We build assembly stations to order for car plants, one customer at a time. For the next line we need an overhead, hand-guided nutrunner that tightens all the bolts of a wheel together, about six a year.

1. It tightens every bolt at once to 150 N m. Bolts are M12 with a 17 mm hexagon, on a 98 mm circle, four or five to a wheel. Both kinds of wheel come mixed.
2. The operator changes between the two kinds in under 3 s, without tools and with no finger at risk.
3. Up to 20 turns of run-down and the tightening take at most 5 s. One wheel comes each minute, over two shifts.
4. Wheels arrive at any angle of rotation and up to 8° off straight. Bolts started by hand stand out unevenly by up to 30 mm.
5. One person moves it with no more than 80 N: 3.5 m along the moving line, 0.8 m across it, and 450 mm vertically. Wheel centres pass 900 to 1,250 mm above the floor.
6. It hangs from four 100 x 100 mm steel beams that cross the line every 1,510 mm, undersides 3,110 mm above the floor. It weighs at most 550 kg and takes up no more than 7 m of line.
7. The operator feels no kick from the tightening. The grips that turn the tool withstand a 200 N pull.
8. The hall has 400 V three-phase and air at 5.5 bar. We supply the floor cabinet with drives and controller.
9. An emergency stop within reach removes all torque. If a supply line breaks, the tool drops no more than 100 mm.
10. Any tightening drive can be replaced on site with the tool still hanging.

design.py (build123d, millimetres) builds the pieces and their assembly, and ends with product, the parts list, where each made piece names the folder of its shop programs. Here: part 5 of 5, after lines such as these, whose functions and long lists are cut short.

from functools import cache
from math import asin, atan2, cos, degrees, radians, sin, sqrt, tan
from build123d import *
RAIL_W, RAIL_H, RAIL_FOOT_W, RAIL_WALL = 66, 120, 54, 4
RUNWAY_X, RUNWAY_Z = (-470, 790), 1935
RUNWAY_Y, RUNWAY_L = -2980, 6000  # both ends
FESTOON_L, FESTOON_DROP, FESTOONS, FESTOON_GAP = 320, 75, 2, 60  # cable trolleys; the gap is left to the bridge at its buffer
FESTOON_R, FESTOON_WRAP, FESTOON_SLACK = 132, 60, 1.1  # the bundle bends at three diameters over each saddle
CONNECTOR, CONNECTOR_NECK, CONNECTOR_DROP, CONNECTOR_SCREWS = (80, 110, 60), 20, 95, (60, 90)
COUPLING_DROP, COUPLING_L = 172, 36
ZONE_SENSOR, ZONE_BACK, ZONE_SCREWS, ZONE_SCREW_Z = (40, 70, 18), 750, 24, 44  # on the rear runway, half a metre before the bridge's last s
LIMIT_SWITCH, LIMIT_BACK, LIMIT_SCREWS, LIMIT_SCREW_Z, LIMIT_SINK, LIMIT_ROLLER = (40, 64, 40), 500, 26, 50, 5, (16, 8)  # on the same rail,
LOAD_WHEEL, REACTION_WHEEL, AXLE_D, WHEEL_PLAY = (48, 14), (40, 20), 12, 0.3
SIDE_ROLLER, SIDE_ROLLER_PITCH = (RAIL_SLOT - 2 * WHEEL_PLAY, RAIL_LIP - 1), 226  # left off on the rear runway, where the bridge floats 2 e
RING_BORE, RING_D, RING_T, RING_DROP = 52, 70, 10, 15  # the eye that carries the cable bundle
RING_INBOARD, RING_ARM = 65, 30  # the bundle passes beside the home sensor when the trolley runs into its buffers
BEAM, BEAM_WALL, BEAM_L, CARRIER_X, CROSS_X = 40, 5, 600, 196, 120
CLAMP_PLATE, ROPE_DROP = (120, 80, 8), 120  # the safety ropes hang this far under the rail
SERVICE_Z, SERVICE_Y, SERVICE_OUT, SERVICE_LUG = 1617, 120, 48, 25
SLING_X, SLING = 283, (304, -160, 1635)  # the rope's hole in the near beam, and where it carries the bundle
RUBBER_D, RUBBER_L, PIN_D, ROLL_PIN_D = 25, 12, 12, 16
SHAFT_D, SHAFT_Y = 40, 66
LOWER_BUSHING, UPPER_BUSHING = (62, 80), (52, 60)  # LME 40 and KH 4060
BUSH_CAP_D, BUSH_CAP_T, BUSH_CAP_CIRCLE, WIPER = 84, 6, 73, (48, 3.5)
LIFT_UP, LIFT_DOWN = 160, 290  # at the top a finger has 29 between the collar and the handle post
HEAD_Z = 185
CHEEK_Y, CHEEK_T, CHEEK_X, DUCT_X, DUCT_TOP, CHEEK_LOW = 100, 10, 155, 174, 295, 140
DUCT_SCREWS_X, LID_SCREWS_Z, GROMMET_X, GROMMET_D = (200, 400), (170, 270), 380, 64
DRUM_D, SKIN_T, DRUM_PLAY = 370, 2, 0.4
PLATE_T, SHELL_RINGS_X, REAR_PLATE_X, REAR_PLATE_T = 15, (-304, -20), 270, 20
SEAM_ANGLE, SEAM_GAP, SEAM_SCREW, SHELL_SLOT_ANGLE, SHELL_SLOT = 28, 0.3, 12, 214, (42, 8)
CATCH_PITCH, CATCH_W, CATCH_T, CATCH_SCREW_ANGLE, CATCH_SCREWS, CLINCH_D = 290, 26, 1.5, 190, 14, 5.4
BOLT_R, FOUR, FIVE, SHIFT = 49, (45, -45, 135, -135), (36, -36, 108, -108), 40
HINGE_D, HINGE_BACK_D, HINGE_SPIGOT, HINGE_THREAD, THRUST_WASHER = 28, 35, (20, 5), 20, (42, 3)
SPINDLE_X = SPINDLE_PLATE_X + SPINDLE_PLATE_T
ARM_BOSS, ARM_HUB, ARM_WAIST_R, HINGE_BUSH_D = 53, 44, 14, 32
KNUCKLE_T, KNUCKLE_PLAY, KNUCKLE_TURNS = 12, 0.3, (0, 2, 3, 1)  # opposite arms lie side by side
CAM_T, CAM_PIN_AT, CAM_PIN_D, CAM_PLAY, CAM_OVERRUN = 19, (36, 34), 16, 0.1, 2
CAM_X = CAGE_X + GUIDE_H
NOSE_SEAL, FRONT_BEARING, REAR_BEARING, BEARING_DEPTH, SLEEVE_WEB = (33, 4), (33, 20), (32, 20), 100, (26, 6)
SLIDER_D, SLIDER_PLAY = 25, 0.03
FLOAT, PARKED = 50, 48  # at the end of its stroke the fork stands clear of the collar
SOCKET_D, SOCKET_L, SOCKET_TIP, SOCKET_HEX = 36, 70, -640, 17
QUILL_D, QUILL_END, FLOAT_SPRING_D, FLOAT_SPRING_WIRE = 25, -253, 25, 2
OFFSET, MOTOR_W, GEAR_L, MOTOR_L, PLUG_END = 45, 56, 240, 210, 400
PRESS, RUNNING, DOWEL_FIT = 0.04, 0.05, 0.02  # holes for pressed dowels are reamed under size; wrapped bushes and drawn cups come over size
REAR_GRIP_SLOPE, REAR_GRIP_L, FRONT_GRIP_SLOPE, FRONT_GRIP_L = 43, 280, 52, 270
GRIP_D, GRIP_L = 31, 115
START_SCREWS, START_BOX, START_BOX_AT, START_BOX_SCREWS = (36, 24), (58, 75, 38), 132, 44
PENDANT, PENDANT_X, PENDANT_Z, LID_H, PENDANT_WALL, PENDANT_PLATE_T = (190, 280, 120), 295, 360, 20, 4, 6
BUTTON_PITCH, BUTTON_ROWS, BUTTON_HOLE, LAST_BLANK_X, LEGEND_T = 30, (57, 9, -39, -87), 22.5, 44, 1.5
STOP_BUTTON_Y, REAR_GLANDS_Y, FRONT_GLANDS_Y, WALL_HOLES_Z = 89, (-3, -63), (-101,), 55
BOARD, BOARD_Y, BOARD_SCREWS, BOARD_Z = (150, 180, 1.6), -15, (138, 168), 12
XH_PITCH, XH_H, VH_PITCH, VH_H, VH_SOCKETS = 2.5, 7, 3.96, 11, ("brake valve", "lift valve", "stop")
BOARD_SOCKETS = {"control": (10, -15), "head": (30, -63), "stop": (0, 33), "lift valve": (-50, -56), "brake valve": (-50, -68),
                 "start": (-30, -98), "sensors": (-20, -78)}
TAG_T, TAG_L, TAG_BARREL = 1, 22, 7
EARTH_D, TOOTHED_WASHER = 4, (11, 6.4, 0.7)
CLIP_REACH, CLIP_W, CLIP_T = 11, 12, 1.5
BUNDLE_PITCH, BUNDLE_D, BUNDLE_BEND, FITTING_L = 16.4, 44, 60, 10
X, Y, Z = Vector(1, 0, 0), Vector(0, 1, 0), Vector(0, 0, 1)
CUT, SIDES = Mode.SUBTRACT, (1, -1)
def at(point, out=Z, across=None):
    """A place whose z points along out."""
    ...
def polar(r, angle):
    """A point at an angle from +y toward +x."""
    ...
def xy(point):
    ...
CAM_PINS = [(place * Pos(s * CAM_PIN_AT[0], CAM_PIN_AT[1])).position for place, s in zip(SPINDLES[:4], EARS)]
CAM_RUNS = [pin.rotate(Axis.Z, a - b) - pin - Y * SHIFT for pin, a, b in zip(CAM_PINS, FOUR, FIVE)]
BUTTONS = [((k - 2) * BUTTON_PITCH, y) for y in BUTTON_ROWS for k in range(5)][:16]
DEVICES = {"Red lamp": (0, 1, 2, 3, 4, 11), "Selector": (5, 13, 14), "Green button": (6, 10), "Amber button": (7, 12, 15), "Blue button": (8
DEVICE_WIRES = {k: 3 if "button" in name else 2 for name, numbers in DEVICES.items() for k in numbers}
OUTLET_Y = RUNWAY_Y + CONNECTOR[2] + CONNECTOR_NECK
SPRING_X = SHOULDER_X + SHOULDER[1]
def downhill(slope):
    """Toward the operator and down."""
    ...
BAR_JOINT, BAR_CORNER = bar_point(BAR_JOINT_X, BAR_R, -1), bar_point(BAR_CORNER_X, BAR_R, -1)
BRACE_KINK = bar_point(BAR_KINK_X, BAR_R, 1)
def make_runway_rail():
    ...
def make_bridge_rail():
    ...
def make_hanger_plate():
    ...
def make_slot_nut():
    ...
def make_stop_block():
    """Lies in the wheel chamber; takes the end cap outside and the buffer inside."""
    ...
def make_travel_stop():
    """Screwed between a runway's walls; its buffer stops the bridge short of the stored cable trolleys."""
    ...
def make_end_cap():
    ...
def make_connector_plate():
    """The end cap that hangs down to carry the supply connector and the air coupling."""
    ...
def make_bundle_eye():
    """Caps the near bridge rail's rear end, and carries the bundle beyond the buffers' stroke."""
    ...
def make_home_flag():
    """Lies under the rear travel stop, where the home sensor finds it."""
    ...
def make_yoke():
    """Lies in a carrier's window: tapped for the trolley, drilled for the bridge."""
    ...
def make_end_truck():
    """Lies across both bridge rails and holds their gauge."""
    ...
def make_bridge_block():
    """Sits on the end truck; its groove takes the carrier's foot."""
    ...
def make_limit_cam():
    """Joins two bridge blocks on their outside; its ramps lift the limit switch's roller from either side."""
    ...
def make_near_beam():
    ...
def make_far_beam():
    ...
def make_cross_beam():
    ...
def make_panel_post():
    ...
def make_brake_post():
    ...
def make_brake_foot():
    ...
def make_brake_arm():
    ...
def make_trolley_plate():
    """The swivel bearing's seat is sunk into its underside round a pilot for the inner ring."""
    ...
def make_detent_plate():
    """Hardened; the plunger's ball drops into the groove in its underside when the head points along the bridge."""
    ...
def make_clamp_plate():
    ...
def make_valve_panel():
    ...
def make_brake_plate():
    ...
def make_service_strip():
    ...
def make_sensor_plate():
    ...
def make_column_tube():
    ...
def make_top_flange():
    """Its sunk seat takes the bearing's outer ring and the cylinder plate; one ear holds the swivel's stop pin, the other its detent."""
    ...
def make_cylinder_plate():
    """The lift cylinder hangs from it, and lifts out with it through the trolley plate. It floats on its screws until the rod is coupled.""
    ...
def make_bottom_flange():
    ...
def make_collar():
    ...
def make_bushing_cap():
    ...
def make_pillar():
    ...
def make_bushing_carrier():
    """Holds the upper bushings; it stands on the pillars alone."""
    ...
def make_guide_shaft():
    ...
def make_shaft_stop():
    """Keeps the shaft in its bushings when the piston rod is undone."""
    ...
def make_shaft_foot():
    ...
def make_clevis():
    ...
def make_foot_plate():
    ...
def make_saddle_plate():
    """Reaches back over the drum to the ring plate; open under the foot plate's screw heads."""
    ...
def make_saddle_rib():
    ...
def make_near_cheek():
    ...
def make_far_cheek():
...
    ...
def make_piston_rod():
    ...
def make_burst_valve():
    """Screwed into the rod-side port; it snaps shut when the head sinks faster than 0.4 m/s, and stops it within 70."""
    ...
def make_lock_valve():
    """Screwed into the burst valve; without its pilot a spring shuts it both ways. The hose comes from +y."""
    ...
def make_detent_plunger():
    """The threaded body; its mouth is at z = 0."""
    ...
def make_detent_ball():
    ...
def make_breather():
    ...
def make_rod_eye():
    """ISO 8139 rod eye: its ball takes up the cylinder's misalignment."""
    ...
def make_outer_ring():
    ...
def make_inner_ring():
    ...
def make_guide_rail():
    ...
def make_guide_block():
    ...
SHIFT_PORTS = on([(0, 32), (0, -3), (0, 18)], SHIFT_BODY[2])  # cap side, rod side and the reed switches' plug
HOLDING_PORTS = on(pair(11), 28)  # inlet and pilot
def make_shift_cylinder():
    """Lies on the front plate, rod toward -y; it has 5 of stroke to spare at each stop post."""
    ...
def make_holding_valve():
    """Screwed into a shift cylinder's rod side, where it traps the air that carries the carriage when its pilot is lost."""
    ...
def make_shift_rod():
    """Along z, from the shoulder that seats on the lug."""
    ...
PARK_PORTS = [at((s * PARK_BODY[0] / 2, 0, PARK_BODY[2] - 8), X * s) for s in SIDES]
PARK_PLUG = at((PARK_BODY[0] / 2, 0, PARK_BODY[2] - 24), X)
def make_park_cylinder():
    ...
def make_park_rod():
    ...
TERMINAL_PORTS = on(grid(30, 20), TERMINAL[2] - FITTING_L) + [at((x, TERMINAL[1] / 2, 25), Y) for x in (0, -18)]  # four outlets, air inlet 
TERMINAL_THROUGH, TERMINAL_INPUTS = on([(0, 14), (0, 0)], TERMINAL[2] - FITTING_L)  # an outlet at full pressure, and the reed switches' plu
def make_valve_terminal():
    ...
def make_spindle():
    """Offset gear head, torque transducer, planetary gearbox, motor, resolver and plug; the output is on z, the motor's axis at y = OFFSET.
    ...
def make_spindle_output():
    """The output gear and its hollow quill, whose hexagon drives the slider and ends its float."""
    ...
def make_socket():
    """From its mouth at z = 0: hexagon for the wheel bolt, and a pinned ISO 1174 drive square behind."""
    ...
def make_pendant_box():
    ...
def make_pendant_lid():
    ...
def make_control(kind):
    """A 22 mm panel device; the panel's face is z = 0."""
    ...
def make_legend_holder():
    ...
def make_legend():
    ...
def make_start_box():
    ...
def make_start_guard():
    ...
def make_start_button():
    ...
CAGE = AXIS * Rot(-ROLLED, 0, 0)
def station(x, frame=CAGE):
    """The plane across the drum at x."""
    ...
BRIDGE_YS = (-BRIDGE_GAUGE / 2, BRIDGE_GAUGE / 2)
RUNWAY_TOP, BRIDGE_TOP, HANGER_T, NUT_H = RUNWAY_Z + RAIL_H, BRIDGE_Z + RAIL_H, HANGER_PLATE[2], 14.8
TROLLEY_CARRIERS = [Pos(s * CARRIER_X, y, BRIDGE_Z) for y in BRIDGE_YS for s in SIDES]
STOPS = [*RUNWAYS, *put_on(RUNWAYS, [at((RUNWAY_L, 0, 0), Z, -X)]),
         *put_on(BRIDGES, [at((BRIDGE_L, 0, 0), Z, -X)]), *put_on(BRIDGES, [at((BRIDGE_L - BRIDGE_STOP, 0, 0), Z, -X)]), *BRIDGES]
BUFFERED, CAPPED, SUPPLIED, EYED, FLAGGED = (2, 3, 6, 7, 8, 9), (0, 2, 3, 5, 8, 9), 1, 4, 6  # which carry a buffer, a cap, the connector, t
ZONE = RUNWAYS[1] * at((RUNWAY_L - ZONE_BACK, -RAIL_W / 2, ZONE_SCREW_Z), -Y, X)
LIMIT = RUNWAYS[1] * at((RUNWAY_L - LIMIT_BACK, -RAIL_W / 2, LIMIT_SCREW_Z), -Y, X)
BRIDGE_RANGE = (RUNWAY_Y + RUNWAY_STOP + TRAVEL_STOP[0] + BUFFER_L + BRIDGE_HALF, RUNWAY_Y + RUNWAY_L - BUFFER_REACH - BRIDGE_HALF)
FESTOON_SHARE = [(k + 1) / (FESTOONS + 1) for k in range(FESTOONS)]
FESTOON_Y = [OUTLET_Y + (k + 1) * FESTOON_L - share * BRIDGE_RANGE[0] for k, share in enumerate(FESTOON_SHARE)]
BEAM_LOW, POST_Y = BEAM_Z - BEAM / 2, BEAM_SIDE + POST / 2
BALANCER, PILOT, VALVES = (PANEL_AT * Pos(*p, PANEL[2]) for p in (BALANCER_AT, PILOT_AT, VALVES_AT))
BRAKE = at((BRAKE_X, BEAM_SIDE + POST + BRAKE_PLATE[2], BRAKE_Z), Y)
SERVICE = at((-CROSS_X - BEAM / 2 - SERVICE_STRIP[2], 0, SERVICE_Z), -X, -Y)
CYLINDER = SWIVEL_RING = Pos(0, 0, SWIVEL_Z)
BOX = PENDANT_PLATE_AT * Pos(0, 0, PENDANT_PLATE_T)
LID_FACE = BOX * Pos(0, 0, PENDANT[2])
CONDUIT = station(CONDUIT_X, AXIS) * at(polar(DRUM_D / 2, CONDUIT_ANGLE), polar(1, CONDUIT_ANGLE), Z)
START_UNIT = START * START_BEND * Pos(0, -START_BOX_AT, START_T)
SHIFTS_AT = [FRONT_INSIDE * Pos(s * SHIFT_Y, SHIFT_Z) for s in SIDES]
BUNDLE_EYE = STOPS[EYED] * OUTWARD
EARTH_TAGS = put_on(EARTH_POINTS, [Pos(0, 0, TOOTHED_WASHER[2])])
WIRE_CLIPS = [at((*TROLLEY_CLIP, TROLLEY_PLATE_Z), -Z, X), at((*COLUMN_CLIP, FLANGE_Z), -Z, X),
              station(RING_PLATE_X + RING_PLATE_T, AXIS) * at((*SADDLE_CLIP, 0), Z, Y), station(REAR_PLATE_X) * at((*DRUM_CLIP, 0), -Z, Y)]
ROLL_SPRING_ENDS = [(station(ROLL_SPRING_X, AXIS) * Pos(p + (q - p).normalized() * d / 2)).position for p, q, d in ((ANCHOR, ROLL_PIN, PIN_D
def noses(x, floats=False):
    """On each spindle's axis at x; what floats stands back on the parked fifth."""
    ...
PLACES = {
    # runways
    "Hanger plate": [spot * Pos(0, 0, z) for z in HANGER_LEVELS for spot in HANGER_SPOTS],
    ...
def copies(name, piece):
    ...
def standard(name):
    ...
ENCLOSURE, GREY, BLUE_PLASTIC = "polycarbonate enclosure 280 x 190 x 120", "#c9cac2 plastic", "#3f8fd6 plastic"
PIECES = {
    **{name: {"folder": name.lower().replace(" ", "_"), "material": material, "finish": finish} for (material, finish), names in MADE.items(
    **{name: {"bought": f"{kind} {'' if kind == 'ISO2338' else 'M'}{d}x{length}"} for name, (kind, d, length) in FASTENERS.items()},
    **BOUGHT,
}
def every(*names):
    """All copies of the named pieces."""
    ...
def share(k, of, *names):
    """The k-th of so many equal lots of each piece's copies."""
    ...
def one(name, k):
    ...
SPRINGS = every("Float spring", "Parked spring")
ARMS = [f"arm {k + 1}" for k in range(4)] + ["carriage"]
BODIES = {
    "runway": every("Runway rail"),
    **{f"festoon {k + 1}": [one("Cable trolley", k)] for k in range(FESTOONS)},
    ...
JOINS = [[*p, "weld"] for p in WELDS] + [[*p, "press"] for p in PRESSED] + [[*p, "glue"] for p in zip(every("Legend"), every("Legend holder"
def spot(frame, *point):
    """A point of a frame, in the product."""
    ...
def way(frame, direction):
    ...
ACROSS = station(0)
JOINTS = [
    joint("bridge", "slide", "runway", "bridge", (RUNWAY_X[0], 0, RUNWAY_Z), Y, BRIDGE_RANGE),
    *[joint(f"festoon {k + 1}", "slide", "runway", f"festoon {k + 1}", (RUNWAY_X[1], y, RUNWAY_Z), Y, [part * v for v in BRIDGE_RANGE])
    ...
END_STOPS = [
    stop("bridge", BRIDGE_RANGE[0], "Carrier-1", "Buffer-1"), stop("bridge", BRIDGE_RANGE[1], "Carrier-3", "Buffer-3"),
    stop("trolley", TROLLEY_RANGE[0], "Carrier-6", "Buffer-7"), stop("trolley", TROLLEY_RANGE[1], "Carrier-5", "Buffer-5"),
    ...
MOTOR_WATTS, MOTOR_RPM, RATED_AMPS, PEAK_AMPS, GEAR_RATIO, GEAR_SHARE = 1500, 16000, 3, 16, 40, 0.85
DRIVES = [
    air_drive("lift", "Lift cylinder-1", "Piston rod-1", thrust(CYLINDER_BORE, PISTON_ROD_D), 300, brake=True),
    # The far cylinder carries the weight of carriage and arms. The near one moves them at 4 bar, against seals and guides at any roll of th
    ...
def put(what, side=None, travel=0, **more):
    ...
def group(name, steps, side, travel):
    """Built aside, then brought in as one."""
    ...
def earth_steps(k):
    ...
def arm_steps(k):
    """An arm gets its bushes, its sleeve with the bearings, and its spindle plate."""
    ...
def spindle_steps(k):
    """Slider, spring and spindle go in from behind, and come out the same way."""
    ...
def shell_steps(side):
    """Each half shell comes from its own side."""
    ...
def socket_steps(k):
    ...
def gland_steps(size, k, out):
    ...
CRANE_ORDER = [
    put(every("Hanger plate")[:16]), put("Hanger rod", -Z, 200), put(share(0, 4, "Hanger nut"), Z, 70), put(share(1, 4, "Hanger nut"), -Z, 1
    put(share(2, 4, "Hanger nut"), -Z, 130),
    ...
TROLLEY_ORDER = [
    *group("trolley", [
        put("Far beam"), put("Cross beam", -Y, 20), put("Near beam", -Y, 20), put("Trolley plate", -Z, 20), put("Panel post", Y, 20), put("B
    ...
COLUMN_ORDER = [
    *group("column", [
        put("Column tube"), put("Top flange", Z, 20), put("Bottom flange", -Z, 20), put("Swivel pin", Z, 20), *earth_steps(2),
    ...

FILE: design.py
DRUM_ORDER = [
    put("Front plate"), put("Guide rail", X, 25), put("Guide rail screw", X, 35),
    put(every("Guide block")[1::2], way(ACROSS, Y), 140), put(every("Guide block")[::2], way(ACROSS, -Y), 100),
    *[step for k in range(2) for step in group(f"shift {k + 1}", [put(share(k, 2, "Shift cylinder", "Shift rod")), put(one("Cam lug", k), way(ACROSS, -Y), 15)], X, 55)],
    put("Shift screw", X, 50), put("Holding valve", X, 15), put(every("Park cylinder", "Park rod"), X, 150), put("Park screw", -X, 30),
    *group("carriage", [*arm_steps(4), put("Cam plate", -X, 200), put("Fifth arm screw", -X, 40)], X, 240), put("Block screw", X, 30), put("Lug screw", X, 35),
    put("Stop post", X, 60), put("Stop post screw", X, 70),
    *group("four arms", [
        *group(ARMS[0], arm_steps(0), None, 0),
        *[step for k in (3, 1, 2) for step in group(ARMS[k], arm_steps(k), way(noses(0)[k], Y), 90)],
        put("Hinge shaft", X, 260), put("Thrust washer", -X, 15)], X, 280),
    *[step for k in range(5) for step in spindle_steps(k)], put("Tie bar", X, 20), put("Front tie screw", -X, 45),
    put("Shell ring-1", X, 600), put("Spider", X, 400), put("Hinge screw", X, 30), put("Shell ring-2", X, 330),
    *group("rear plate", [put("Rear plate"), put("Roll pin", X, 25), put(["Outer ring-2", "Inner ring-2"], X, 70), put("Inner ring screw", -X, 45),
                          put("Valve terminal", -X, 10), put("Terminal screw", -X, 20), *earth_steps(4)], X, 55),
    put("Rear tie screw", X, 50), *shell_steps(0), *shell_steps(1),
    put("Catch", way(ACROSS, polar(1, SHELL_SLOT_ANGLE)), 10), put("Catch screw", way(ACROSS, polar(1, CATCH_SCREW_ANGLE)), 10),
    put("Front cover", -X, 210), put("Front cover screw", -X, 25), put("Centre cap", -X, 10), put("Centre screw", -X, 65),
    put("Stop collar", -X, 55), *[put(screw, way(place, Z), 10) for screw, place in zip(every("Set screw"), PLACES["Set screw"])],
    put("Fork", way(ACROSS, -Y), 30), put("Fork screw", -X, 25),
    *[step for k in range(5) for step in socket_steps(k)],
]
PENDANT_ORDER = [
    put("Pendant plate", -Y, 10),
    *group("pendant box", [put("Pendant box"), put("Stop button", X, 55), put("Control nut-20", -X, 45), *gland_steps("Large", 0, X), *gland_steps("Large", 1, X),
                           *gland_steps("Small", 0, -X)], -Y, 10),
    put(every("Pendant screw", "Pendant top screw"), -Y, 25), put("Pendant board", -Y, 100), put("Board screw", -Y, 12),
    *group("pendant lid", [put("Pendant lid"), put("Legend holder", -Y, 10), put("Legend", -Y, 10), put(every(*DEVICES, "Blanking plug"), -Y, 55),
                           put(every("Control nut")[:19], Y, 50)], -Y, 40),
    put("Pendant lid screw", -Y, 30),
]
HEAD_ORDER = [
    *group("head", [
        put("Saddle plate"), put("Saddle rib", -Z, 20), put("Ring plate", X, 20), put("Near cheek", -Y, 90), put("Far cheek", Y, 90),
        put("Anchor pin", X, 20), put(share(1, 2, "Stop rubber"), X, 15), put(share(1, 2, "Rubber screw"), X, 30), *earth_steps(3),
        *group("drum", DRUM_ORDER, -X, 460), put("Outer ring screw", X, 40), put("Roll spring", X, 30),
        *group("rear cover", [put("Rear hoop"), put("Rear lid", X, 10), *gland_steps("Large", 2, way(CONDUIT, Z))], X, 125), put(every("Lid screw")[:4], X, 15),
        *group("duct cover", [put("Duct cover"), put("Grommet", Z, 10)], Z, 80), put(every("Lid screw")[4:], Z, 15), *PENDANT_ORDER], -Z, 330),
    put("Foot screw", Z, 35),
    *group("start", [put("Start bracket"), put(every("Start box", "Start guard", "Start button"), way(START_UNIT, Z), 10),
                     put("Start box screw", way(START_UNIT, -Z), 15)], Z, 20), put("Start bracket screw", Z, 15),
    *group("handlebar", [
        put("Main bar"), put("Brace bar", (way(CAGE, BRACE_KINK - BAR_JOINT)), 15), put("Grip bar", way(CAGE, downhill(FRONT_GRIP_SLOPE)), 15),
        put("Bar bracket", -X, 15), put("Grip-2", way(CAGE, downhill(REAR_GRIP_SLOPE)), GRIP_L), put("Grip-3", way(CAGE, downhill(FRONT_GRIP_SLOPE)), GRIP_L)], -X, 60),
    put("Bar bracket screw", -X, 40),
]


# ---------------------------------------------------------------- cables and hoses
def legs(body, *points):
    """Points of a cable on one body: (x, y, z), or (point, direction) where it is led."""
    return [(body, Vector(p[0]), Vector(p[1]).normalized()) if len(p) == 2 else (body, Vector(p), None) for p in points]


def led(frame, point, direction):
    return spot(frame, point), way(frame, direction)


def out_of(frame, port):
    return led(frame * port, (0, 0, FITTING_L), Z)


def into(frame, port):
    return led(frame * port, (0, 0, FITTING_L), -Z)


def steered(route):
    """Where a cable hangs free, it heads midway between its neighbours."""
    return [(body, p, d or ((p - route[k - 1][1]).normalized() + (route[k + 1][1] - p).normalized()).normalized()) for k, (body, p, d) in enumerate(route)]


def cable(d, finish, *runs):
    return {"d": d, "finish": finish, "through": [[body, list(p), list(heading)] for body, p, heading in steered([leg for run in runs for leg in run])]}


def sag(a, b):
    """The lowest point of a festoon loop, which is a tenth longer than its widest span."""
    length = FESTOON_SLACK * ((BRIDGE_RANGE[1] - BRIDGE_RANGE[0]) / (FESTOONS + 1) + FESTOON_L) - 2 * FESTOON_R * sin(radians(FESTOON_WRAP))
    return (a + b) / 2 - Z * sqrt(length ** 2 - (b - a).length ** 2) / 2, Y


def over_saddle(y):
    """Up a cable trolley's saddle, through its clamp, and down again."""
    centre = Vector(RUNWAY_X[1], y, RUNWAY_Z - FESTOON_DROP - FESTOON_R)
    return [(centre + Vector(0, *xy(polar(FESTOON_R, angle))), (0, *xy(polar(1, angle + 90)))) for angle in (-FESTOON_WRAP, 0, FESTOON_WRAP)]


OUTLET, EYE = Vector(RUNWAY_X[1], OUTLET_Y, RUNWAY_Z - CONNECTOR_DROP), spot(BUNDLE_EYE, RING_INBOARD, -RING_DROP, RING_T / 2)
SADDLES = [over_saddle(y) for y in FESTOON_Y]
TO_THE_BRIDGE = (legs("runway", (OUTLET, Y), (OUTLET + Vector(0, *xy(polar(FESTOON_R, FESTOON_WRAP))) - Z * FESTOON_R, SADDLES[0][2][1]))
                 + legs("festoon 1", sag(OUTLET + Y * FESTOON_R - Z * FESTOON_R / 2, SADDLES[0][0][0]), *SADDLES[0])
                 + legs("festoon 2", sag(SADDLES[0][2][0], SADDLES[1][0][0]), *SADDLES[1], (860, -930, 1250))
                 + legs("bridge", (1010, -740, 1050), (1170, -540, 1290), (1245, -365, 1630)))
TO_THE_SLING = (TO_THE_BRIDGE + legs("bridge", (EYE, -X), (865, -200, 1570))
                + legs("trolley", (765, -195, 1355), (595, -190, 1215), (435, -180, 1295), ((358, -170, 1580), (-0.15, 0.05, 1)), (SLING, -X)))
DOWN_THE_COLUMN = legs("trolley", ((245, -155, 1580), (-0.25, 0.05, -1)), (200, -130, 1275)) + legs("saddle", (150, -110, 1000), (128, -85, 760), (165, -25, 600), (240, 45, 585))
INTO_THE_DRUM = legs("saddle", (315, 80, 640), (378, 35, 610), ((GROMMET_X, 0, HEAD_Z + DUCT_TOP + 20), -Z), ((GROMMET_X, 0, HEAD_Z + BUNDLE_BEND), -Z),
                     ((GROMMET_X - BUNDLE_BEND, 0, HEAD_Z), -X))
BUNDLE = steered(TO_THE_SLING + DOWN_THE_COLUMN + INTO_THE_DRUM)
AT_THE_EYE, SLUNG, PAST_COLUMN = len(TO_THE_BRIDGE), len(TO_THE_SLING), len(TO_THE_SLING + DOWN_THE_COLUMN)
TIED = (2, 6, *(AT_THE_EYE + k for k in (-4, -2, -1, 1, 2, 4, 5)), *range(SLUNG, SLUNG + 4))


def strand(angle, r=BUNDLE_PITCH):
    """A cable of the bundle, which lies at that angle from the top in the roll bearing's bore."""
    side, last, route = Vector(0, *xy(polar(r, angle))), -X, []
    for body, point, heading in reversed(BUNDLE):
        if last.cross(heading).length > 0.001:
            side = side.rotate(Axis((0, 0, 0), last.cross(heading)), last.get_angle(heading))
        route.insert(0, (body, point + side, heading))
        last = heading
    return route


def on_board(name, pin=0, direction=-Z):
    x, y = BOARD_SOCKETS[name]
    return legs("saddle", led(BOX, (x + pin, y, VH_SOCKET_Z if name in VH_SOCKETS else SOCKET_Z), direction))


def through(gland, side=0, inward=True):
    """Along a gland's bore, side off its centre."""
    route = [led(gland, (0, side, z), -Z if inward else Z) for z in (22, -10)]
    return legs("saddle", *(route if inward else reversed(route)))


def on_tag(k, body, inward=True):
    return legs(body, led(EARTH_TAGS[k], (TAG_L, 0, TAG_BARREL / 2), -X if inward else X))


def in_clip(k, body, direction):
    return legs(body, *[led(WIRE_CLIPS[k], (direction.X * x, CLIP_REACH, EARTH_D / 2 + CLIP_T), direction) for x in (-CLIP_W / 2, CLIP_W / 2)])


def to_the_lock(x, port):
    """Over the trolley plate to a port of the lock valve, which stands above the swivel bearing's bore."""
    return legs("trolley", (90 + 2 * x, 235, 1615), (50 + x, 190, 1660)) + legs("column", led(LOCK, Vector(port) + Y * 60, -Y), led(LOCK, port, -Y))


def along_the_drum(s, up, start, end):
    """From the valve terminal forward between the upper spindles, on the side s."""
    return legs("drum", out_of(TERMINAL_FACE, start), *[led(ACROSS, (22 * s, up, x), -Z) for x in (120, -215)], into(*end))


def round_the_drum(s, across, start, end):
    """From the valve terminal down inside the shell on the side s, and forward to the park cylinder."""
    return legs("drum", out_of(TERMINAL_FACE, start), *[tuple(spot(station(205), polar(across + 86, s * a))) for a in (30, 70, 110, 145)],
                *[led(ACROSS, (across * s, -148, x), -Z) for x in (150, -268)], into(PARK_AT, end))


def service_loop(x, y, pin):
    """A lead from the board to a device in the lid, 250 long or more, so that the lid can be laid beside the box."""
    s, far = (-1 if x > 0 else 1), y + (70 if y < 0 else -70)
    return legs("saddle", led(BOX, (x + pin, y, SOCKET_Z), Z), led(BOX, (x + pin + 12 * s, y, SOCKET_Z + 12), X * s), led(BOX, (72 * s, far + pin, SOCKET_Z + 26), Z),
                led(BOX, (x + 2 * pin + 12 * s, y, SOCKET_Z + 40), -X * s), led(LID_FACE, (x + 2 * pin, y, LEGEND_T - 48), Z))


SOCKET_Z, VH_SOCKET_Z = (BOARD_Z + BOARD[2] + h for h in (XH_H, VH_H))
WIRES = ((-XH_PITCH, "#c8281e plastic"), (0, "#27364d plastic"), (XH_PITCH, "black plastic"))
(UPPER_GLAND, LOWER_GLAND, COVER_GLAND), FRONT_GLAND = PLACES["Large gland"], PLACES["Small gland"][0]
TERMINAL_FACE, PARK_AT, JUNCTION, HOME_SENSOR, LOCK = (
    PLACES[name][0] for name in ("Valve terminal", "Park cylinder", "Junction box", "Home sensor", "Lock valve"))
HOLDING, EARTH_WIRE = PLACES["Holding valve"], "#8fb21e plastic"
CONDUIT_WAY = through(LOWER_GLAND, inward=False) + legs("saddle", (480, -200, 460), (475, -225, 395)) + through(COVER_GLAND)
ROPE_LOOP = ((0, -ROPE_DROP - 2, -Y), (-50, -85, Z), (-52, -32, Z), (-35, -13, Y), (35, -13, Y), (52, -32, -Z), (50, -85, -Z), (0, -ROPE_DROP + 2, -Y))
ROPE_HOLE = ((SLING_X, BRIDGE_YS[0], BEAM_LOW + BEAM_WALL / 2), Z)
CABLE_GREY, DARK_GREY, HOSE, WHITE = "#8e9294 plastic", "#5f6366 plastic", "#a9aeb0 plastic", "#deded6 plastic"

# Supply rails, all from the floor cabinet through the connector plate on the rear runway:
#   spindle power: five servo drives on 400 V three-phase, 3 A rated and 16 A peak each, in five motor cables of 4 x 1.5 mm2
#     the cabinet has the main switch and a breaker for each drive; each motor cable earths its spindle, and through the spindle plate its arm and sleeve
#   earth: a 4 mm2 wire from the connector to a screw on each of the four rails; wheels and bearings don't conduct, so it goes on to a bared screw on each link
#   24 V DC, 0.7 A: control cable of 40 cores to the pendant board, which fuses it at 1 A and shares it out
#   air, 5.5 bar: hose from the coupling to the service unit, then the valve block
# Spindle motors 1 to 5: drives 1 to 5, each by its motor cable; resolver, transducer and thermal protector by its signal cable. They have no brakes.
# Lamps, buttons, selectors and start switch: PLC outputs and inputs, each by its own leads from the pendant board.
# Enable and brake solenoids: switched on the plus side, by the two white cables; the enable solenoid by the safety relay, the other by the PLC.
#   The enable valve pilots the lock valve, which is the lift's brake, and feeds the head. The burst valve under the lock valve needs no signal.
# Home sensor, pressure switch and the cylinder's top switch: PLC inputs, by the junction box and the sensor cable.
# Zone sensor: PLC input, by its own cable along the rear runway; it ends the cycle and stops the conveyor before the bridge runs out of travel.
# Limit switch: two positively opening contacts for the conveyor's emergency-stop circuit, by its own cable to the connector and on through the cabinet.
# Valve terminal, with the reed switches of both shift cylinders and the park cylinder: field bus and 24 V, through the grey conduit.
#   Carriage and fork move only while both hands hold a button, the start switch and the pendant's blue one, so that no finger is in the face's slots.
#   The carriage needs the fork reported out; a four-bolt cycle needs the fork reported in.
# Stop button: two channels to the safety relay, by the control cable; it cuts all five drives and the enable solenoid. That shuts the lock valve both ways
#   and dumps the head's air: fork and carriage lose their drive, and the holding valves keep the carriage from falling.
CABLES = [
    # motor, signal and control cables
    *[cable(d, finish, strand(angle + turned), legs(ARMS[k], led(noses(SPINDLE_X)[k], (side, 0, PLUG_END), -Z)))
      for k, angle in enumerate((60, -60, 120, -120, 180)) for d, finish, turned, side in ((10, CABLE_GREY, 0, -4), (7, HOSE, 30, 5))],
    cable(10, CABLE_GREY, strand(0)[:PAST_COLUMN - 1], legs("saddle", (290, -35, 545), (430, -80, 525), (470, -135, 535)), through(UPPER_GLAND, 3),
          legs("saddle", led(BOX, (45, -10, 58), -X)), on_board("control")),
    # air: supply, service unit to valve block, and on to both regulators
    cable(10, HOSE, legs("runway", led(PLACES["Air coupling"][0], (0, 0, COUPLING_L), Z)), strand(0, 0)[2:SLUNG],
          legs("trolley", (150, -190, 1600), (0, -200, 1625), (-150, -205, 1615), (-215, -250, 1480), (-245, -170, 1380), (-260, -40, 1385), (-250, 130, 1480),
               (-210, 200, 1590), led(SERVICE, (-SERVICE_Y - 15, 0, SERVICE_OUT), X))),
    cable(10, DARK_GREY, legs("trolley", led(SERVICE, (SERVICE_Y - 15, 0, SERVICE_OUT), X), (-235, -150, 1650), (-270, -60, 1720), (-250, 120, 1700), (-240, 230, 1610),
                              (-170, 340, 1570), into(VALVES, VALVE_ENDS[0]))),
    cable(8, HOSE, legs("trolley", out_of(VALVES, VALVE_PORTS[0]), (-85, 425, 1500), (-115, 400, 1570), into(BALANCER, BALANCER_PORTS[0]))),
    cable(6, BLUE_PLASTIC, legs("trolley", out_of(VALVES, VALVE_ENDS[1]), (25, 350, 1335), into(PILOT, PILOT_PORTS[0]))),
    cable(4, BLUE_PLASTIC, legs("trolley", out_of(PILOT, PILOT_PORTS[1]), (120, 350, 1470), (95, 385, 1640), (45, 370, 1705), into(BALANCER, BALANCER_PORTS[2]))),
    # air: lift, lock valve's pilot, parking brake, head
    cable(10, HOSE, legs("trolley", out_of(BALANCER, BALANCER_PORTS[1]), (115, 330, 1600)), to_the_lock(-4, (0, 32, 16))),
    cable(4, BLUE_PLASTIC, legs("trolley", out_of(VALVES, VALVE_PORTS[1]), (0, 425, 1490), (125, 350, 1570)), to_the_lock(9, (0, 13, 30))),
    cable(6, HOSE, legs("trolley", out_of(VALVES, VALVE_PORTS[2]), (55, 420, 1565), (180, 395, 1640), (300, 395, 1745), (430, 390, 1750), (500, 380, 1640), (500, 370, 1490),
                        (540, 370, 1460), (572, 385, 1590), (545, 400, 1740), (450, 425, 1810), led(BRAKE, (0, 0, 47), -Z))),
    cable(8, HOSE, legs("trolley", out_of(VALVES, VALVE_PORTS[3]), (40, 420, 1450), (150, 340, 1570), (225, 150, 1630), (245, -80, 1650)), strand(0, 0)[SLUNG:],
          legs("drum", led(ACROSS, (0, 0, REAR_PLATE_X - 5), -Z), led(ACROSS, (0, 45, 230), Y), into(TERMINAL_FACE, TERMINAL_PORTS[4]))),
    *[cable(4, BLUE_PLASTIC, along_the_drum(s, up, start, end)) for s, up, start, end in (
        (1, 144, TERMINAL_THROUGH, (HOLDING[0], HOLDING_PORTS[0])), (1, 138, TERMINAL_THROUGH, (HOLDING[0], HOLDING_PORTS[1])),
        (-1, 144, TERMINAL_THROUGH, (HOLDING[1], HOLDING_PORTS[1])), (-1, 132, TERMINAL_PORTS[1], (HOLDING[1], HOLDING_PORTS[0])),
        (-1, 150, TERMINAL_PORTS[3], (SHIFTS_AT[1], SHIFT_PORTS[0])))],
    *[cable(4, BLUE_PLASTIC, round_the_drum(s, 64, TERMINAL_PORTS[2 * k], PARK_PORTS[k])) for k, s in enumerate(SIDES)],
    # valve terminal and its reed switches
    cable(16, DARK_GREY, CONDUIT_WAY),
    cable(6, "black rubber", on_board("head", direction=Z), CONDUIT_WAY, legs("saddle", (385, -75, 235), ((335, -30, HEAD_Z + 15), -X)),
          legs("drum", led(ACROSS, (-25, 25, REAR_PLATE_X), -Z), led(ACROSS, (-18, 60, 240), Y), into(TERMINAL_FACE, TERMINAL_PORTS[5]))),
    *[cable(3, "black rubber", along_the_drum(s, up, TERMINAL_INPUTS, (cylinder, SHIFT_PORTS[2]))) for s, up, cylinder in zip(SIDES, (132, 138), SHIFTS_AT)],
    cable(3, "black rubber", round_the_drum(1, 70, TERMINAL_INPUTS, PARK_PLUG)),
    # earth, from the connector to the runways, and on to the bridge's rails, trolley, column, saddle and drum
    cable(EARTH_D, EARTH_WIRE, legs("runway", led(STOPS[SUPPLIED], (20, CONNECTOR[0] / 2, -70), Y), led(STOPS[SUPPLIED], (14, 90, -40), Z)), on_tag(6, "runway")),
    cable(EARTH_D, EARTH_WIRE, on_tag(6, "runway", False), legs("runway", *[led(STOPS[0], (10, y, -50), Y) for y in (-600, 40)], led(STOPS[0], (10, 75, -25), Z)),
          on_tag(7, "runway")),
    cable(EARTH_D, EARTH_WIRE, strand(30)[:AT_THE_EYE], legs("bridge", (1110, -340, 1725)), on_tag(0, "bridge")),
    cable(EARTH_D, EARTH_WIRE, on_tag(0, "bridge", False), legs("bridge", ((1065, -335, 1745), Z), ((1082, -265, 1770), Y), (1075, 100, 1740)), on_tag(5, "bridge")),
    cable(EARTH_D, EARTH_WIRE, on_tag(0, "bridge", False), legs("bridge", ((1070, -325, 1715), X), ((1090, -265, 1690), Y), ((1055, -205, 1675), -X)), strand(30)[AT_THE_EYE + 1:SLUNG],
          legs("trolley", (215, -150, 1622)), on_tag(1, "trolley")),
    cable(EARTH_D, EARTH_WIRE, on_tag(1, "trolley", False), legs("trolley", (158, -166, 1622), (125, -178, 1622)), in_clip(0, "trolley", -X),
          legs("trolley", (-10, -190, 1605), (-75, -180, 1580)), legs("column", (-65, -138, 1590)), in_clip(1, "column", X), on_tag(2, "column")),
    cable(EARTH_D, EARTH_WIRE, on_tag(1, "trolley", False), legs("trolley", (195, -148, 1580)), strand(30)[SLUNG + 1:PAST_COLUMN + 3], legs("saddle", (355, 40, 435)), on_tag(3, "saddle")),
    cable(EARTH_D, EARTH_WIRE, on_tag(3, "saddle", False), legs("saddle", (352, 62, 415), (375, 68, 370), (350, 64, 270)), in_clip(2, "saddle", -X),
          legs("saddle", (348, 58, 172), (355, 38, 165), ((325, 32, HEAD_Z - 12), -X)),
          legs("drum", led(ACROSS, (34, -20, REAR_PLATE_X), -Z), tuple(spot(ACROSS, 36, -50, 240)), led(ACROSS, (52, -84, 248), X)), in_clip(3, "drum", X), on_tag(4, "drum")),
    # solenoids and start switch
    *[cable(4, WHITE, legs("trolley", led(place, (0, 0, 48), Z), (20, 340, 1240 + 3 * s), (110, 290, 1230 + 4 * s), (150, 120, 1300 + 20 * s), (135, -110, 1265 + 20 * s)),
            legs("saddle", (140 + 3 * s, -140, 1000), (120 + 3 * s, -125, 740), (55 + 3 * s, -125, 580), (110, -165, 495 + 3 * s), (152, -169 + 3 * s, 470)),
            through(FRONT_GLAND, 4 * s), on_board(name)) for place, s, name in zip(PLACES["Solenoid"], SIDES, ("brake valve", "lift valve"))],
    cable(4, "black rubber", legs("saddle", led(START_UNIT, (0, START_BOX[1] / 2 + 14, 18), Y), (70, -125, 440), (100, -160, 500), (150, -175, 472)), through(FRONT_GLAND),
          on_board("start")),
    # sensor cable, home sensor, pressure switch and top switch
    cable(5, WHITE, legs("trolley", out_of(JUNCTION, JUNCTION_PORTS[1]), (262, -240, 1585), (238, -186, 1520), (208, -158, 1275)),
          legs("saddle", (160, -140, 1000), (140, -120, 740), (85, -100, 570), (190, -75, 505), (420, -85, 505), (462, -140, 520)), through(UPPER_GLAND, -5), on_board("sensors")),
    cable(4, WHITE, legs("trolley", out_of(HOME_SENSOR, SENSOR_PORT), (420, -270, 1510), (390, -300, 1490), into(JUNCTION, JUNCTION_PORTS[0]))),
    cable(4, WHITE, legs("trolley", led(SERVICE, (30, -61, SERVICE_OUT), -Y), (-150, -110, 1530), (0, -215, 1605), (240, -300, 1595), into(JUNCTION, JUNCTION_PORTS[2]))),
    cable(3, WHITE, legs("column", led(CYLINDER * TOP_SWITCH, (0, 0, 2 * FITTING_L), Z)),
          legs("trolley", (15, -70, 1680), (65, -195, 1665), (120, -235, 1615), (240, -305, 1612), into(JUNCTION, JUNCTION_PORTS[3]))),
    # zone sensor, clipped along the rear runway to the connector
    cable(4, WHITE, legs("runway", led(ZONE, (0, 12 + FITTING_L, ZONE_SENSOR[2] / 2), Y),
                         *[led(STOPS[SUPPLIED], (x, -RAIL_W / 2 - 2, 95), -X) for x in (RUNWAY_L - ZONE_BACK - 60, 80)],
                         led(STOPS[SUPPLIED], (30, -75, -20), -Z), led(STOPS[SUPPLIED], (30, -CONNECTOR[0] / 2, -70), Y))),
    # limit switch, clipped above the zone sensor's cable
    cable(4, WHITE, legs("runway", led(LIMIT, (0, 12 + FITTING_L, LIMIT_SWITCH[2] / 2), Y),
                         *[led(STOPS[SUPPLIED], (x, -RAIL_W / 2 - 2, 105), -X) for x in (RUNWAY_L - LIMIT_BACK - 60, 65)],
                         led(STOPS[SUPPLIED], (15, -75, -20), -Z), led(STOPS[SUPPLIED], (15, -CONNECTOR[0] / 2, -70), Y))),
    # leads in the pendant
    *[cable(1.5, finish, service_loop(x, y, pin)) for k, (x, y) in enumerate(BUTTONS) for pin, finish in WIRES[:DEVICE_WIRES[k]]],
    *[cable(1.5, "#c8281e plastic", legs("saddle", led(BOX, (PENDANT[0] / 2 - 48, STOP_BUTTON_Y - pin, WALL_HOLES_Z), -X), led(BOX, (15 + pin, 60, WALL_HOLES_Z), (-1, -2, 0))),
            on_board("stop", pin)) for k in range(4) for pin in [(k - 1.5) * VH_PITCH]],
    # the bundle's sleeve, ties and rope sling
    cable(BUNDLE_D, CABLE_GREY, BUNDLE[:PAST_COLUMN]),
    *[cable(3, "white plastic", legs(body, *[led(at(point, heading), polar(BUNDLE_D / 2 + 1.5, a), polar(1, a + 90)) for a in range(0, 361, 90)]))
      for body, point, heading in (BUNDLE[k] for k in TIED)],
    cable(4, "steel", legs("trolley", ROPE_HOLE, ((297, -265, 1668), X), (314, -245, 1660), (Vector(SLING) + Z * 24, Y), (Vector(SLING) + Y * 24, -Z), (Vector(SLING) - Z * 24, -Y),
                           (290, -240, 1622), ROPE_HOLE)),
    # safety ropes, from each carrier round the trolley's beam
    *[cable(4, "steel", legs("trolley", *[led(place, (0, y, z), d) for y, z, d in ROPE_LOOP])) for place in TROLLEY_CARRIERS],
]

if __name__ == "__main__":
    assembly = Compound(children=[
        *copies("Hanger plate", make_hanger_plate()),  # Hanger plate
        *copies("Hanger rod", make_hanger_rod()),  # Hanger rod
        *copies("Hanger nut", make_nut(16, 24, NUT_H)),  # Hanger nut
        *copies("Hanger screw", standard("Hanger screw")),  # Hanger screw
        *copies("Runway rail", make_runway_rail()),  # Runway rail
        *copies("Slot nut", make_slot_nut()),  # Slot nut
        *copies("Stop block", make_stop_block()),  # Stop block
        *copies("Stop screw", standard("Stop screw")),  # Stop screw
        *copies("Home flag", make_home_flag()),  # Home flag
        *copies("Travel stop", make_travel_stop()),  # Travel stop
        *copies("Travel stop screw", standard("Travel stop screw")),  # Travel stop screw
        *copies("Zone sensor", make_zone_sensor()),  # Zone sensor
        *copies("Zone screw", standard("Zone screw")),  # Zone screw
        *copies("Limit switch", make_limit_switch()),  # Limit switch
        *copies("Limit screw", standard("Limit screw")),  # Limit screw
        *copies("Buffer", make_buffer()),  # Buffer
        *copies("End cap", make_end_cap()),  # End cap
        *copies("End cap screw", standard("End cap screw")),  # End cap screw
        *copies("Connector plate", make_connector_plate()),  # Connector plate
        *copies("Connector", make_connector()),  # Connector
        *copies("Connector screw", standard("Connector screw")),  # Connector screw
        *copies("Air coupling", make_air_coupling()),  # Air coupling
        *copies("Coupling nut", make_nut(16, 20, 5)),  # Coupling nut
        *copies("Cable trolley", make_cable_trolley()),  # Cable trolley
        *copies("Carrier", make_carrier()),  # Carrier
        *copies("Load wheels", make_wheels(*LOAD_WHEEL)),  # Load wheels
        *copies("Reaction wheels", make_wheels(*REACTION_WHEEL)),  # Reaction wheels
        *copies("Side roller", make_ring(SIDE_ROLLER[0], 6, SIDE_ROLLER[1])),  # Side roller
        *copies("Yoke", make_yoke()),  # Yoke
        *copies("End truck", make_end_truck()),  # End truck
        *copies("Bridge block", make_bridge_block()),  # Bridge block
        *copies("Bridge screw", standard("Bridge screw")),  # Bridge screw
        *copies("Limit cam", make_limit_cam()),  # Limit cam
        *copies("Limit cam screw", standard("Limit cam screw")),  # Limit cam screw
        *copies("Bridge rail", make_bridge_rail()),  # Bridge rail
        *copies("Bundle eye", make_bundle_eye()),  # Bundle eye
        *copies("Eye grommet", make_grommet(RING_BORE, RING_T)),  # Eye grommet
        *copies("Earth tag", make_earth_tag()),  # Earth tag
        *copies("Toothed washer", make_ring(*TOOTHED_WASHER)),  # Toothed washer
        *copies("Earth screw", standard("Earth screw")),  # Earth screw
        *copies("Wire clip", make_wire_clip()),  # Wire clip
        *copies("Clip screw", standard("Clip screw")),  # Clip screw
        *copies("Eye screw", standard("Eye screw")),  # Eye screw

        *copies("Near beam", make_near_beam()),  # Near beam
        *copies("Far beam", make_far_beam()),  # Far beam
        *copies("Cross beam", make_cross_beam()),  # Cross beam
        *copies("Trolley plate", make_trolley_plate()),  # Trolley plate
        *copies("Panel post", make_panel_post()),  # Panel post
        *copies("Brake post", make_brake_post()),  # Brake post
        *copies("Brake foot", make_brake_foot()),  # Brake foot
        *copies("Brake arm", make_brake_arm()),  # Brake arm
        *copies("Clamp plate", make_clamp_plate()),  # Clamp plate
        *copies("Clamp screw", standard("Clamp screw")),  # Clamp screw
        *copies("Rope clip", make_rope_clip()),  # Rope clip
        *copies("Valve panel", make_valve_panel()),  # Valve panel
        *copies("Panel screw", standard("Panel screw")),  # Panel screw
        *copies("Beam screw", standard("Beam screw")),  # Beam screw
        *copies("Service screw", standard("Service screw")),  # Service screw
        *copies("Unit screw", standard("Unit screw")),  # Unit screw
        *copies("Balance regulator", make_balance_regulator()),  # Balance regulator
        *copies("Pilot regulator", make_pilot_regulator()),  # Pilot regulator
        *copies("Pilot knob", make_knob(32, 36)),  # Pilot knob
        *copies("Valve block", make_valve_block()),  # Valve block
        *copies("Solenoid", make_solenoid()),  # Solenoid
        *copies("Silencer", make_silencer()),  # Silencer
        *copies("Service strip", make_service_strip()),  # Service strip
        *copies("Service unit", make_service_unit()),  # Service unit
        *copies("Filter knob", make_knob(48, 42)),  # Filter knob
        *copies("Shut-off knob", make_knob(34, 34)),  # Shut-off knob
        *copies("Gauge", make_gauge()),  # Gauge
        *copies("Brake plate", make_brake_plate()),  # Brake plate
        *copies("Brake screw", standard("Brake screw")),  # Brake screw
        *copies("Brake cylinder", make_brake_cylinder()),  # Brake cylinder
        *copies("Brake pad", make_brake_pad()),  # Brake pad
        *copies("Sensor plate", make_sensor_plate()),  # Sensor plate
        *copies("Home sensor", make_home_sensor()),  # Home sensor
        *copies("Junction box", make_junction_box()),  # Junction box
        *copies("Outer ring", make_outer_ring()),  # Outer ring
        *copies("Inner ring", make_inner_ring()),  # Inner ring
        *copies("Swivel screw", standard("Swivel screw")),  # Swivel screw
        *copies("Stop rubber", make_ring(RUBBER_D, 8.2, RUBBER_L)),  # Stop rubber
        *copies("Rubber screw", standard("Rubber screw")),  # Rubber screw
        *copies("Swivel pin", standard("Swivel pin")),  # Swivel pin
        *copies("Detent plate", make_detent_plate()),  # Detent plate
        *copies("Detent screw", standard("Detent screw")),  # Detent screw
        *copies("Detent plunger", make_detent_plunger()),  # Detent plunger
        *copies("Detent ball", make_detent_ball()),  # Detent ball
        *copies("Detent nut", make_nut(16, 24, 8)),  # Detent nut
        *copies("Outer ring screw", standard("Outer ring screw")),  # Outer ring screw
        *copies("Inner ring screw", standard("Inner ring screw")),  # Inner ring screw
        *copies("Roll pin", make_roll_pin()),  # Roll pin
        *copies("Anchor pin", make_anchor_pin()),  # Anchor pin
        *copies("Roll spring", make_roll_spring()),  # Roll spring
        *copies("Column tube", make_column_tube()),  # Column tube
        *copies("Top flange", make_top_flange()),  # Top flange
        *copies("Bottom flange", make_bottom_flange()),  # Bottom flange
        *copies("Lift cylinder", make_lift_cylinder()),  # Lift cylinder
        *copies("Piston rod", make_piston_rod()),  # Piston rod
        *copies("Burst valve", make_burst_valve()),  # Burst valve
        *copies("Lock valve", make_lock_valve()),  # Lock valve
        *copies("Breather", make_breather()),  # Breather
        *copies("Cylinder screw", standard("Cylinder screw")),  # Cylinder screw
        *copies("Cylinder plate", make_cylinder_plate()),  # Cylinder plate
        *copies("Cylinder plate screw", standard("Cylinder plate screw")),  # Cylinder plate screw
        *copies("Collar", make_collar()),  # Collar
        *copies("Collar screw", standard("Collar screw")),  # Collar screw
        *copies("Lower bushing", make_ring(LOWER_BUSHING[0], SHAFT_D + RUNNING, LOWER_BUSHING[1])),  # Lower bushing
        *copies("Wiper", make_ring(WIPER[0], SHAFT_D, WIPER[1])),  # Wiper
        *copies("Bushing cap", make_bushing_cap()),  # Bushing cap
        *copies("Bushing cap screw", standard("Bushing cap screw")),  # Bushing cap screw
        *copies("Pillar", make_pillar()),  # Pillar
        *copies("Pillar screw", standard("Pillar screw")),  # Pillar screw
        *copies("Bushing carrier", make_bushing_carrier()),  # Bushing carrier
        *copies("Upper bushing", make_ring(UPPER_BUSHING[0] + PRESS, SHAFT_D + RUNNING, UPPER_BUSHING[1])),  # Upper bushing
        *copies("Guide shaft", make_guide_shaft()),  # Guide shaft
        *copies("Shaft stop", make_shaft_stop()),  # Shaft stop
        *copies("Shaft stop screw", standard("Shaft stop screw")),  # Shaft stop screw
        *copies("Shaft foot", make_shaft_foot()),  # Shaft foot
        *copies("Shaft foot dowel", standard("Shaft foot dowel")),  # Shaft foot dowel
        *copies("Shaft screw", standard("Shaft screw")),  # Shaft screw
        *copies("Rod nut", make_nut(20, 30, 10)),  # Rod nut
        *copies("Rod eye", make_rod_eye()),  # Rod eye
        *copies("Clevis", make_clevis()),  # Clevis
        *copies("Clevis pin", standard("Clevis pin")),  # Clevis pin
        *copies("Clevis screw", standard("Clevis screw")),  # Clevis screw
        *copies("Foot plate", make_foot_plate()),  # Foot plate
        *copies("Foot screw", standard("Foot screw")),  # Foot screw
        *copies("Foot dowel", standard("Foot dowel")),  # Foot dowel
        *copies("Saddle plate", make_saddle_plate()),  # Saddle plate
        *copies("Saddle rib", make_saddle_rib()),  # Saddle rib
        *copies("Near cheek", make_near_cheek()),  # Near cheek
        *copies("Far cheek", make_far_cheek()),  # Far cheek
        *copies("Ring plate", make_ring_plate()),  # Ring plate
        *copies("Rear hoop", make_rear_hoop()),  # Rear hoop
        *copies("Rear lid", make_rear_lid()),  # Rear lid
        *copies("Duct cover", make_duct_cover()),  # Duct cover
        *copies("Lid screw", standard("Lid screw")),  # Lid screw
        *copies("Grommet", make_grommet(GROMMET_D, SKIN_T)),  # Grommet
        *copies("Handle post", make_handle_post()),  # Handle post
        *copies("Handle screw", standard("Handle screw")),  # Handle screw
        *copies("Handle tube", make_handle_tube()),  # Handle tube
        *copies("Grip", make_grip()),  # Grip
        *copies("Start bracket", make_start_bracket()),  # Start bracket
        *copies("Start bracket screw", standard("Start bracket screw")),  # Start bracket screw
        *copies("Start box", make_start_box()),  # Start box
        *copies("Start guard", make_start_guard()),  # Start guard
        *copies("Start button", make_start_button()),  # Start button
        *copies("Start box screw", standard("Start box screw")),  # Start box screw
        *copies("Pendant plate", make_pendant_plate()),  # Pendant plate
        *copies("Pendant box", make_pendant_box()),  # Pendant box
        *copies("Pendant screw", standard("Pendant screw")),  # Pendant screw
        *copies("Pendant top screw", standard("Pendant top screw")),  # Pendant top screw
        *copies("Pendant board", make_pendant_board()),  # Pendant board
        *copies("Board screw", standard("Board screw")),  # Board screw
        *copies("Pendant lid", make_pendant_lid()),  # Pendant lid
        *copies("Pendant lid screw", standard("Pendant lid screw")),  # Pendant lid screw
        *copies("Legend holder", make_legend_holder()),  # Legend holder
        *copies("Legend", make_legend()),  # Legend
        *copies("Red lamp", make_control("lamp")),  # Red lamp
        *copies("Selector", make_control("selector")),  # Selector
        *copies("Green button", make_control("button")),  # Green button
        *copies("Amber button", make_control("button")),  # Amber button
        *copies("Blue button", make_control("button")),  # Blue button
        *copies("White button", make_control("button")),  # White button
        *copies("Blanking plug", make_control("blank")),  # Blanking plug
        *copies("Stop button", make_control("stop")),  # Stop button
        *copies("Control nut", make_nut(22, 25, 6)),  # Control nut
        *copies("Large gland", make_gland(25)),  # Large gland
        *copies("Large gland nut", make_nut(25, 30, 5)),  # Large gland nut
        *copies("Small gland", make_gland(16)),  # Small gland
        *copies("Small gland nut", make_nut(16, 20, 5)),  # Small gland nut
        *copies("Front cover", make_front_cover()),  # Front cover
        *copies("Front cover screw", standard("Front cover screw")),  # Front cover screw
        *copies("Front plate", make_front_plate()),  # Front plate
        *copies("Shell ring", make_shell_ring()),  # Shell ring
        *copies("Spider", make_spider()),  # Spider
        *copies("Rear plate", make_rear_plate()),  # Rear plate
        *copies("Tie bar", make_tie_bar()),  # Tie bar
        *copies("Front tie screw", standard("Front tie screw")),  # Front tie screw
        *copies("Rear tie screw", standard("Rear tie screw")),  # Rear tie screw
        *copies("Near shell", make_near_shell()),  # Near shell
        *copies("Far shell", make_far_shell()),  # Far shell
        *copies("Shell screw", standard("Shell screw")),  # Shell screw
        *copies("Catch", make_catch()),  # Catch
        *copies("Catch screw", standard("Catch screw")),  # Catch screw
        *copies("Catch nut", make_clinch_nut()),  # Catch nut
        *copies("Centre cap", make_centre_cap()),  # Centre cap
        *copies("Centre screw", standard("Centre screw")),  # Centre screw
        *copies("Bar bracket", make_bar_bracket()),  # Bar bracket
        *copies("Bar bracket screw", standard("Bar bracket screw")),  # Bar bracket screw
        *copies("Main bar", make_main_bar()),  # Main bar
        *copies("Brace bar", make_brace_bar()),  # Brace bar
        *copies("Grip bar", make_grip_bar()),  # Grip bar
        *copies("Valve terminal", make_valve_terminal()),  # Valve terminal
        *copies("Terminal screw", standard("Terminal screw")),  # Terminal screw
        *copies("Guide rail", make_guide_rail()),  # Guide rail
        *copies("Guide rail screw", standard("Guide rail screw")),  # Guide rail screw
        *copies("Guide block", make_guide_block()),  # Guide block
        *copies("Block screw", standard("Block screw")),  # Block screw
        *copies("Cam plate", make_cam_plate()),  # Cam plate
        *copies("Cam lug", make_cam_lug()),  # Cam lug
        *copies("Lug screw", standard("Lug screw")),  # Lug screw
        *copies("Cam pin", make_dowel(CAM_PIN_D, 90)),  # Cam pin
        *copies("Hinge shaft", make_hinge_shaft()),  # Hinge shaft
        *copies("Hinge screw", standard("Hinge screw")),  # Hinge screw
        *copies("Thrust washer", make_ring(THRUST_WASHER[0], HINGE_D + 0.2, THRUST_WASHER[1])),  # Thrust washer
        *copies("Upper far arm", make_upper_far_arm()),  # Upper far arm
        *copies("Upper near arm", make_upper_near_arm()),  # Upper near arm
        *copies("Lower far arm", make_lower_far_arm()),  # Lower far arm
        *copies("Lower near arm", make_lower_near_arm()),  # Lower near arm
        *copies("Fifth arm", make_fifth_arm()),  # Fifth arm
        *copies("Hinge bush", make_ring(HINGE_BUSH_D + PRESS, HINGE_D, KNUCKLE_T)),  # Hinge bush
        *copies("Fifth arm screw", standard("Fifth arm screw")),  # Fifth arm screw
        *copies("Stop post", make_stop_post()),  # Stop post
        *copies("Stop post screw", standard("Stop post screw")),  # Stop post screw
        *copies("Shift cylinder", make_shift_cylinder()),  # Shift cylinder
        *copies("Shift rod", make_shift_rod()),  # Shift rod
        *copies("Shift screw", standard("Shift screw")),  # Shift screw
        *copies("Holding valve", make_holding_valve()),  # Holding valve
        *copies("Park cylinder", make_park_cylinder()),  # Park cylinder
        *copies("Park rod", make_park_rod()),  # Park rod
        *copies("Park screw", standard("Park screw")),  # Park screw
        *copies("Fork", make_fork()),  # Fork
        *copies("Fork screw", standard("Fork screw")),  # Fork screw
        *copies("Spindle plate", make_spindle_plate()),  # Spindle plate
        *copies("Spindle", make_spindle()),  # Spindle
        *copies("Spindle output", make_spindle_output()),  # Spindle output
        *copies("Spindle screw", standard("Spindle screw")),  # Spindle screw
        *copies("Arm screw", standard("Arm screw")),  # Arm screw
        *copies("Arm dowel", standard("Arm dowel")),  # Arm dowel
        *copies("Sleeve", make_sleeve()),  # Sleeve
        *copies("Nose seal", make_ring(NOSE_SEAL[0], SLIDER_D - SLIDER_PLAY, NOSE_SEAL[1])),  # Nose seal
        *copies("Front bearing", make_ring(FRONT_BEARING[0], SLIDER_D, FRONT_BEARING[1])),  # Front bearing
        *copies("Rear bearing", make_ring(REAR_BEARING[0], SLIDER_D, REAR_BEARING[1])),  # Rear bearing
        *copies("Slider", make_slider()),  # Slider
        *copies("Float spring", make_float_spring()),  # Float spring
        *copies("Parked spring", make_parked_spring()),  # Parked spring
        *copies("Stop collar", make_stop_collar()),  # Stop collar
        *copies("Set screw", standard("Set screw")),  # Set screw
        *copies("Socket", make_socket()),  # Socket
        *copies("Socket pin", standard("Socket pin")),  # Socket pin
        *copies("Socket ring", make_o_ring()),  # Socket ring
    ])

    product = {
        "name": "Overhead wheel-bolt tightener, 4 + 1 spindles",
        "yearly": 6,
        "pieces": PIECES,
        "bodies": BODIES,
        "joins": JOINS,
        "joints": JOINTS,
        "stops": END_STOPS,
        "loops": [{"between": ["carriage", ARMS[k]], "type": "slot", "at": list(spot(station(CAM_X + CAM_T / 2), pin)), "axis": list(X), "along": list(way(ACROSS, run))}
                  for k, (pin, run) in enumerate(zip(CAM_PINS, CAM_RUNS))],
        "couples": [{"follows": f"festoon {k + 1}", "drive": "bridge", "ratio": part, "cable": True} for k, part in enumerate(FESTOON_SHARE)],
        "followers": [{"joint": "float 5", "between": ["Stop collar-1", "Fork-1"], "toward": -1}, {"joint": "detent", "between": ["Detent ball-1", "Detent plate-1"], "toward": 1}],
        "springs": [{"copy": "Roll spring-1", "from": ["saddle", list(ROLL_SPRING_ENDS[0])], "to": ["drum", list(ROLL_SPRING_ENDS[1])]},
                    *[{"copy": copy, "from": [f"socket {k + 1}", list(noses(SPRING_X, True)[k].position)], "to": [f"output {k + 1}", list(noses(QUILL_END)[k].position)]}
                      for k, copy in enumerate(SPRINGS)]],
        "drives": DRIVES,
        "tools": [{"on": "Socket-1", "at": list(noses(SOCKET_TIP)[0].position), "payload_kg": 0.5}],
        "cables": CABLES,
        "order": CRANE_ORDER + TROLLEY_ORDER + COLUMN_ORDER + HEAD_ORDER,
        "show": [
            {"move": {"bridge": 400, "lift": 140, "swivel": 4, "park": FLOAT}, "seconds": 1.3},
            {"move": {"bridge": 500, "pattern": SHIFT, "swivel": 0}, "seconds": 1},
            {"move": {"trolley": -355, "roll": -35}, "seconds": 1},
            {"move": {"trolley": -385, **{f"float {k + 1}": 30 for k in range(4)}}, "seconds": 0.3},
            {"move": {"bridge": 700, **{f"spindle {k + 1}": 1440 for k in range(5)}, **{f"float {k + 1}": 10 for k in range(4)}}, "seconds": 1.5, "steady": True},
            {"move": {"trolley": 150, "lift": -90, "roll": 0, **{f"float {k + 1}": 0 for k in range(4)}}, "seconds": 1.2},
            {"move": {"bridge": 200, "pattern": 0}, "seconds": 1},
            {"move": {"bridge": 0, "trolley": 0, "lift": 0, "park": 0}, "seconds": 1},
        ],
        "stands": False,
        # The two upper plates of each hanger and their nuts clamp the building's beam, which is left out
        "mounted": every("Hanger plate")[:16],
        # 265 kg for bridge, trolley, column and head, and 160 kg for the runways with their hangers
        "spec": {"grams": 425000, "volts": 400, "watts": 5 * MOTOR_WATTS,
                 "work": [{"drive": "lift", "by": "fluid", "out": "lift", "travel": LIFT_UP + LIFT_DOWN, "newtons": 25, "rated": DRIVES[0]["rated"]}],
                 "loads": [{"on": "Grip-2", "newtons": 200, "way": [-1, 0, 0]}, {"joint": "spindle 1", "newton_metres": 150}]},
    }
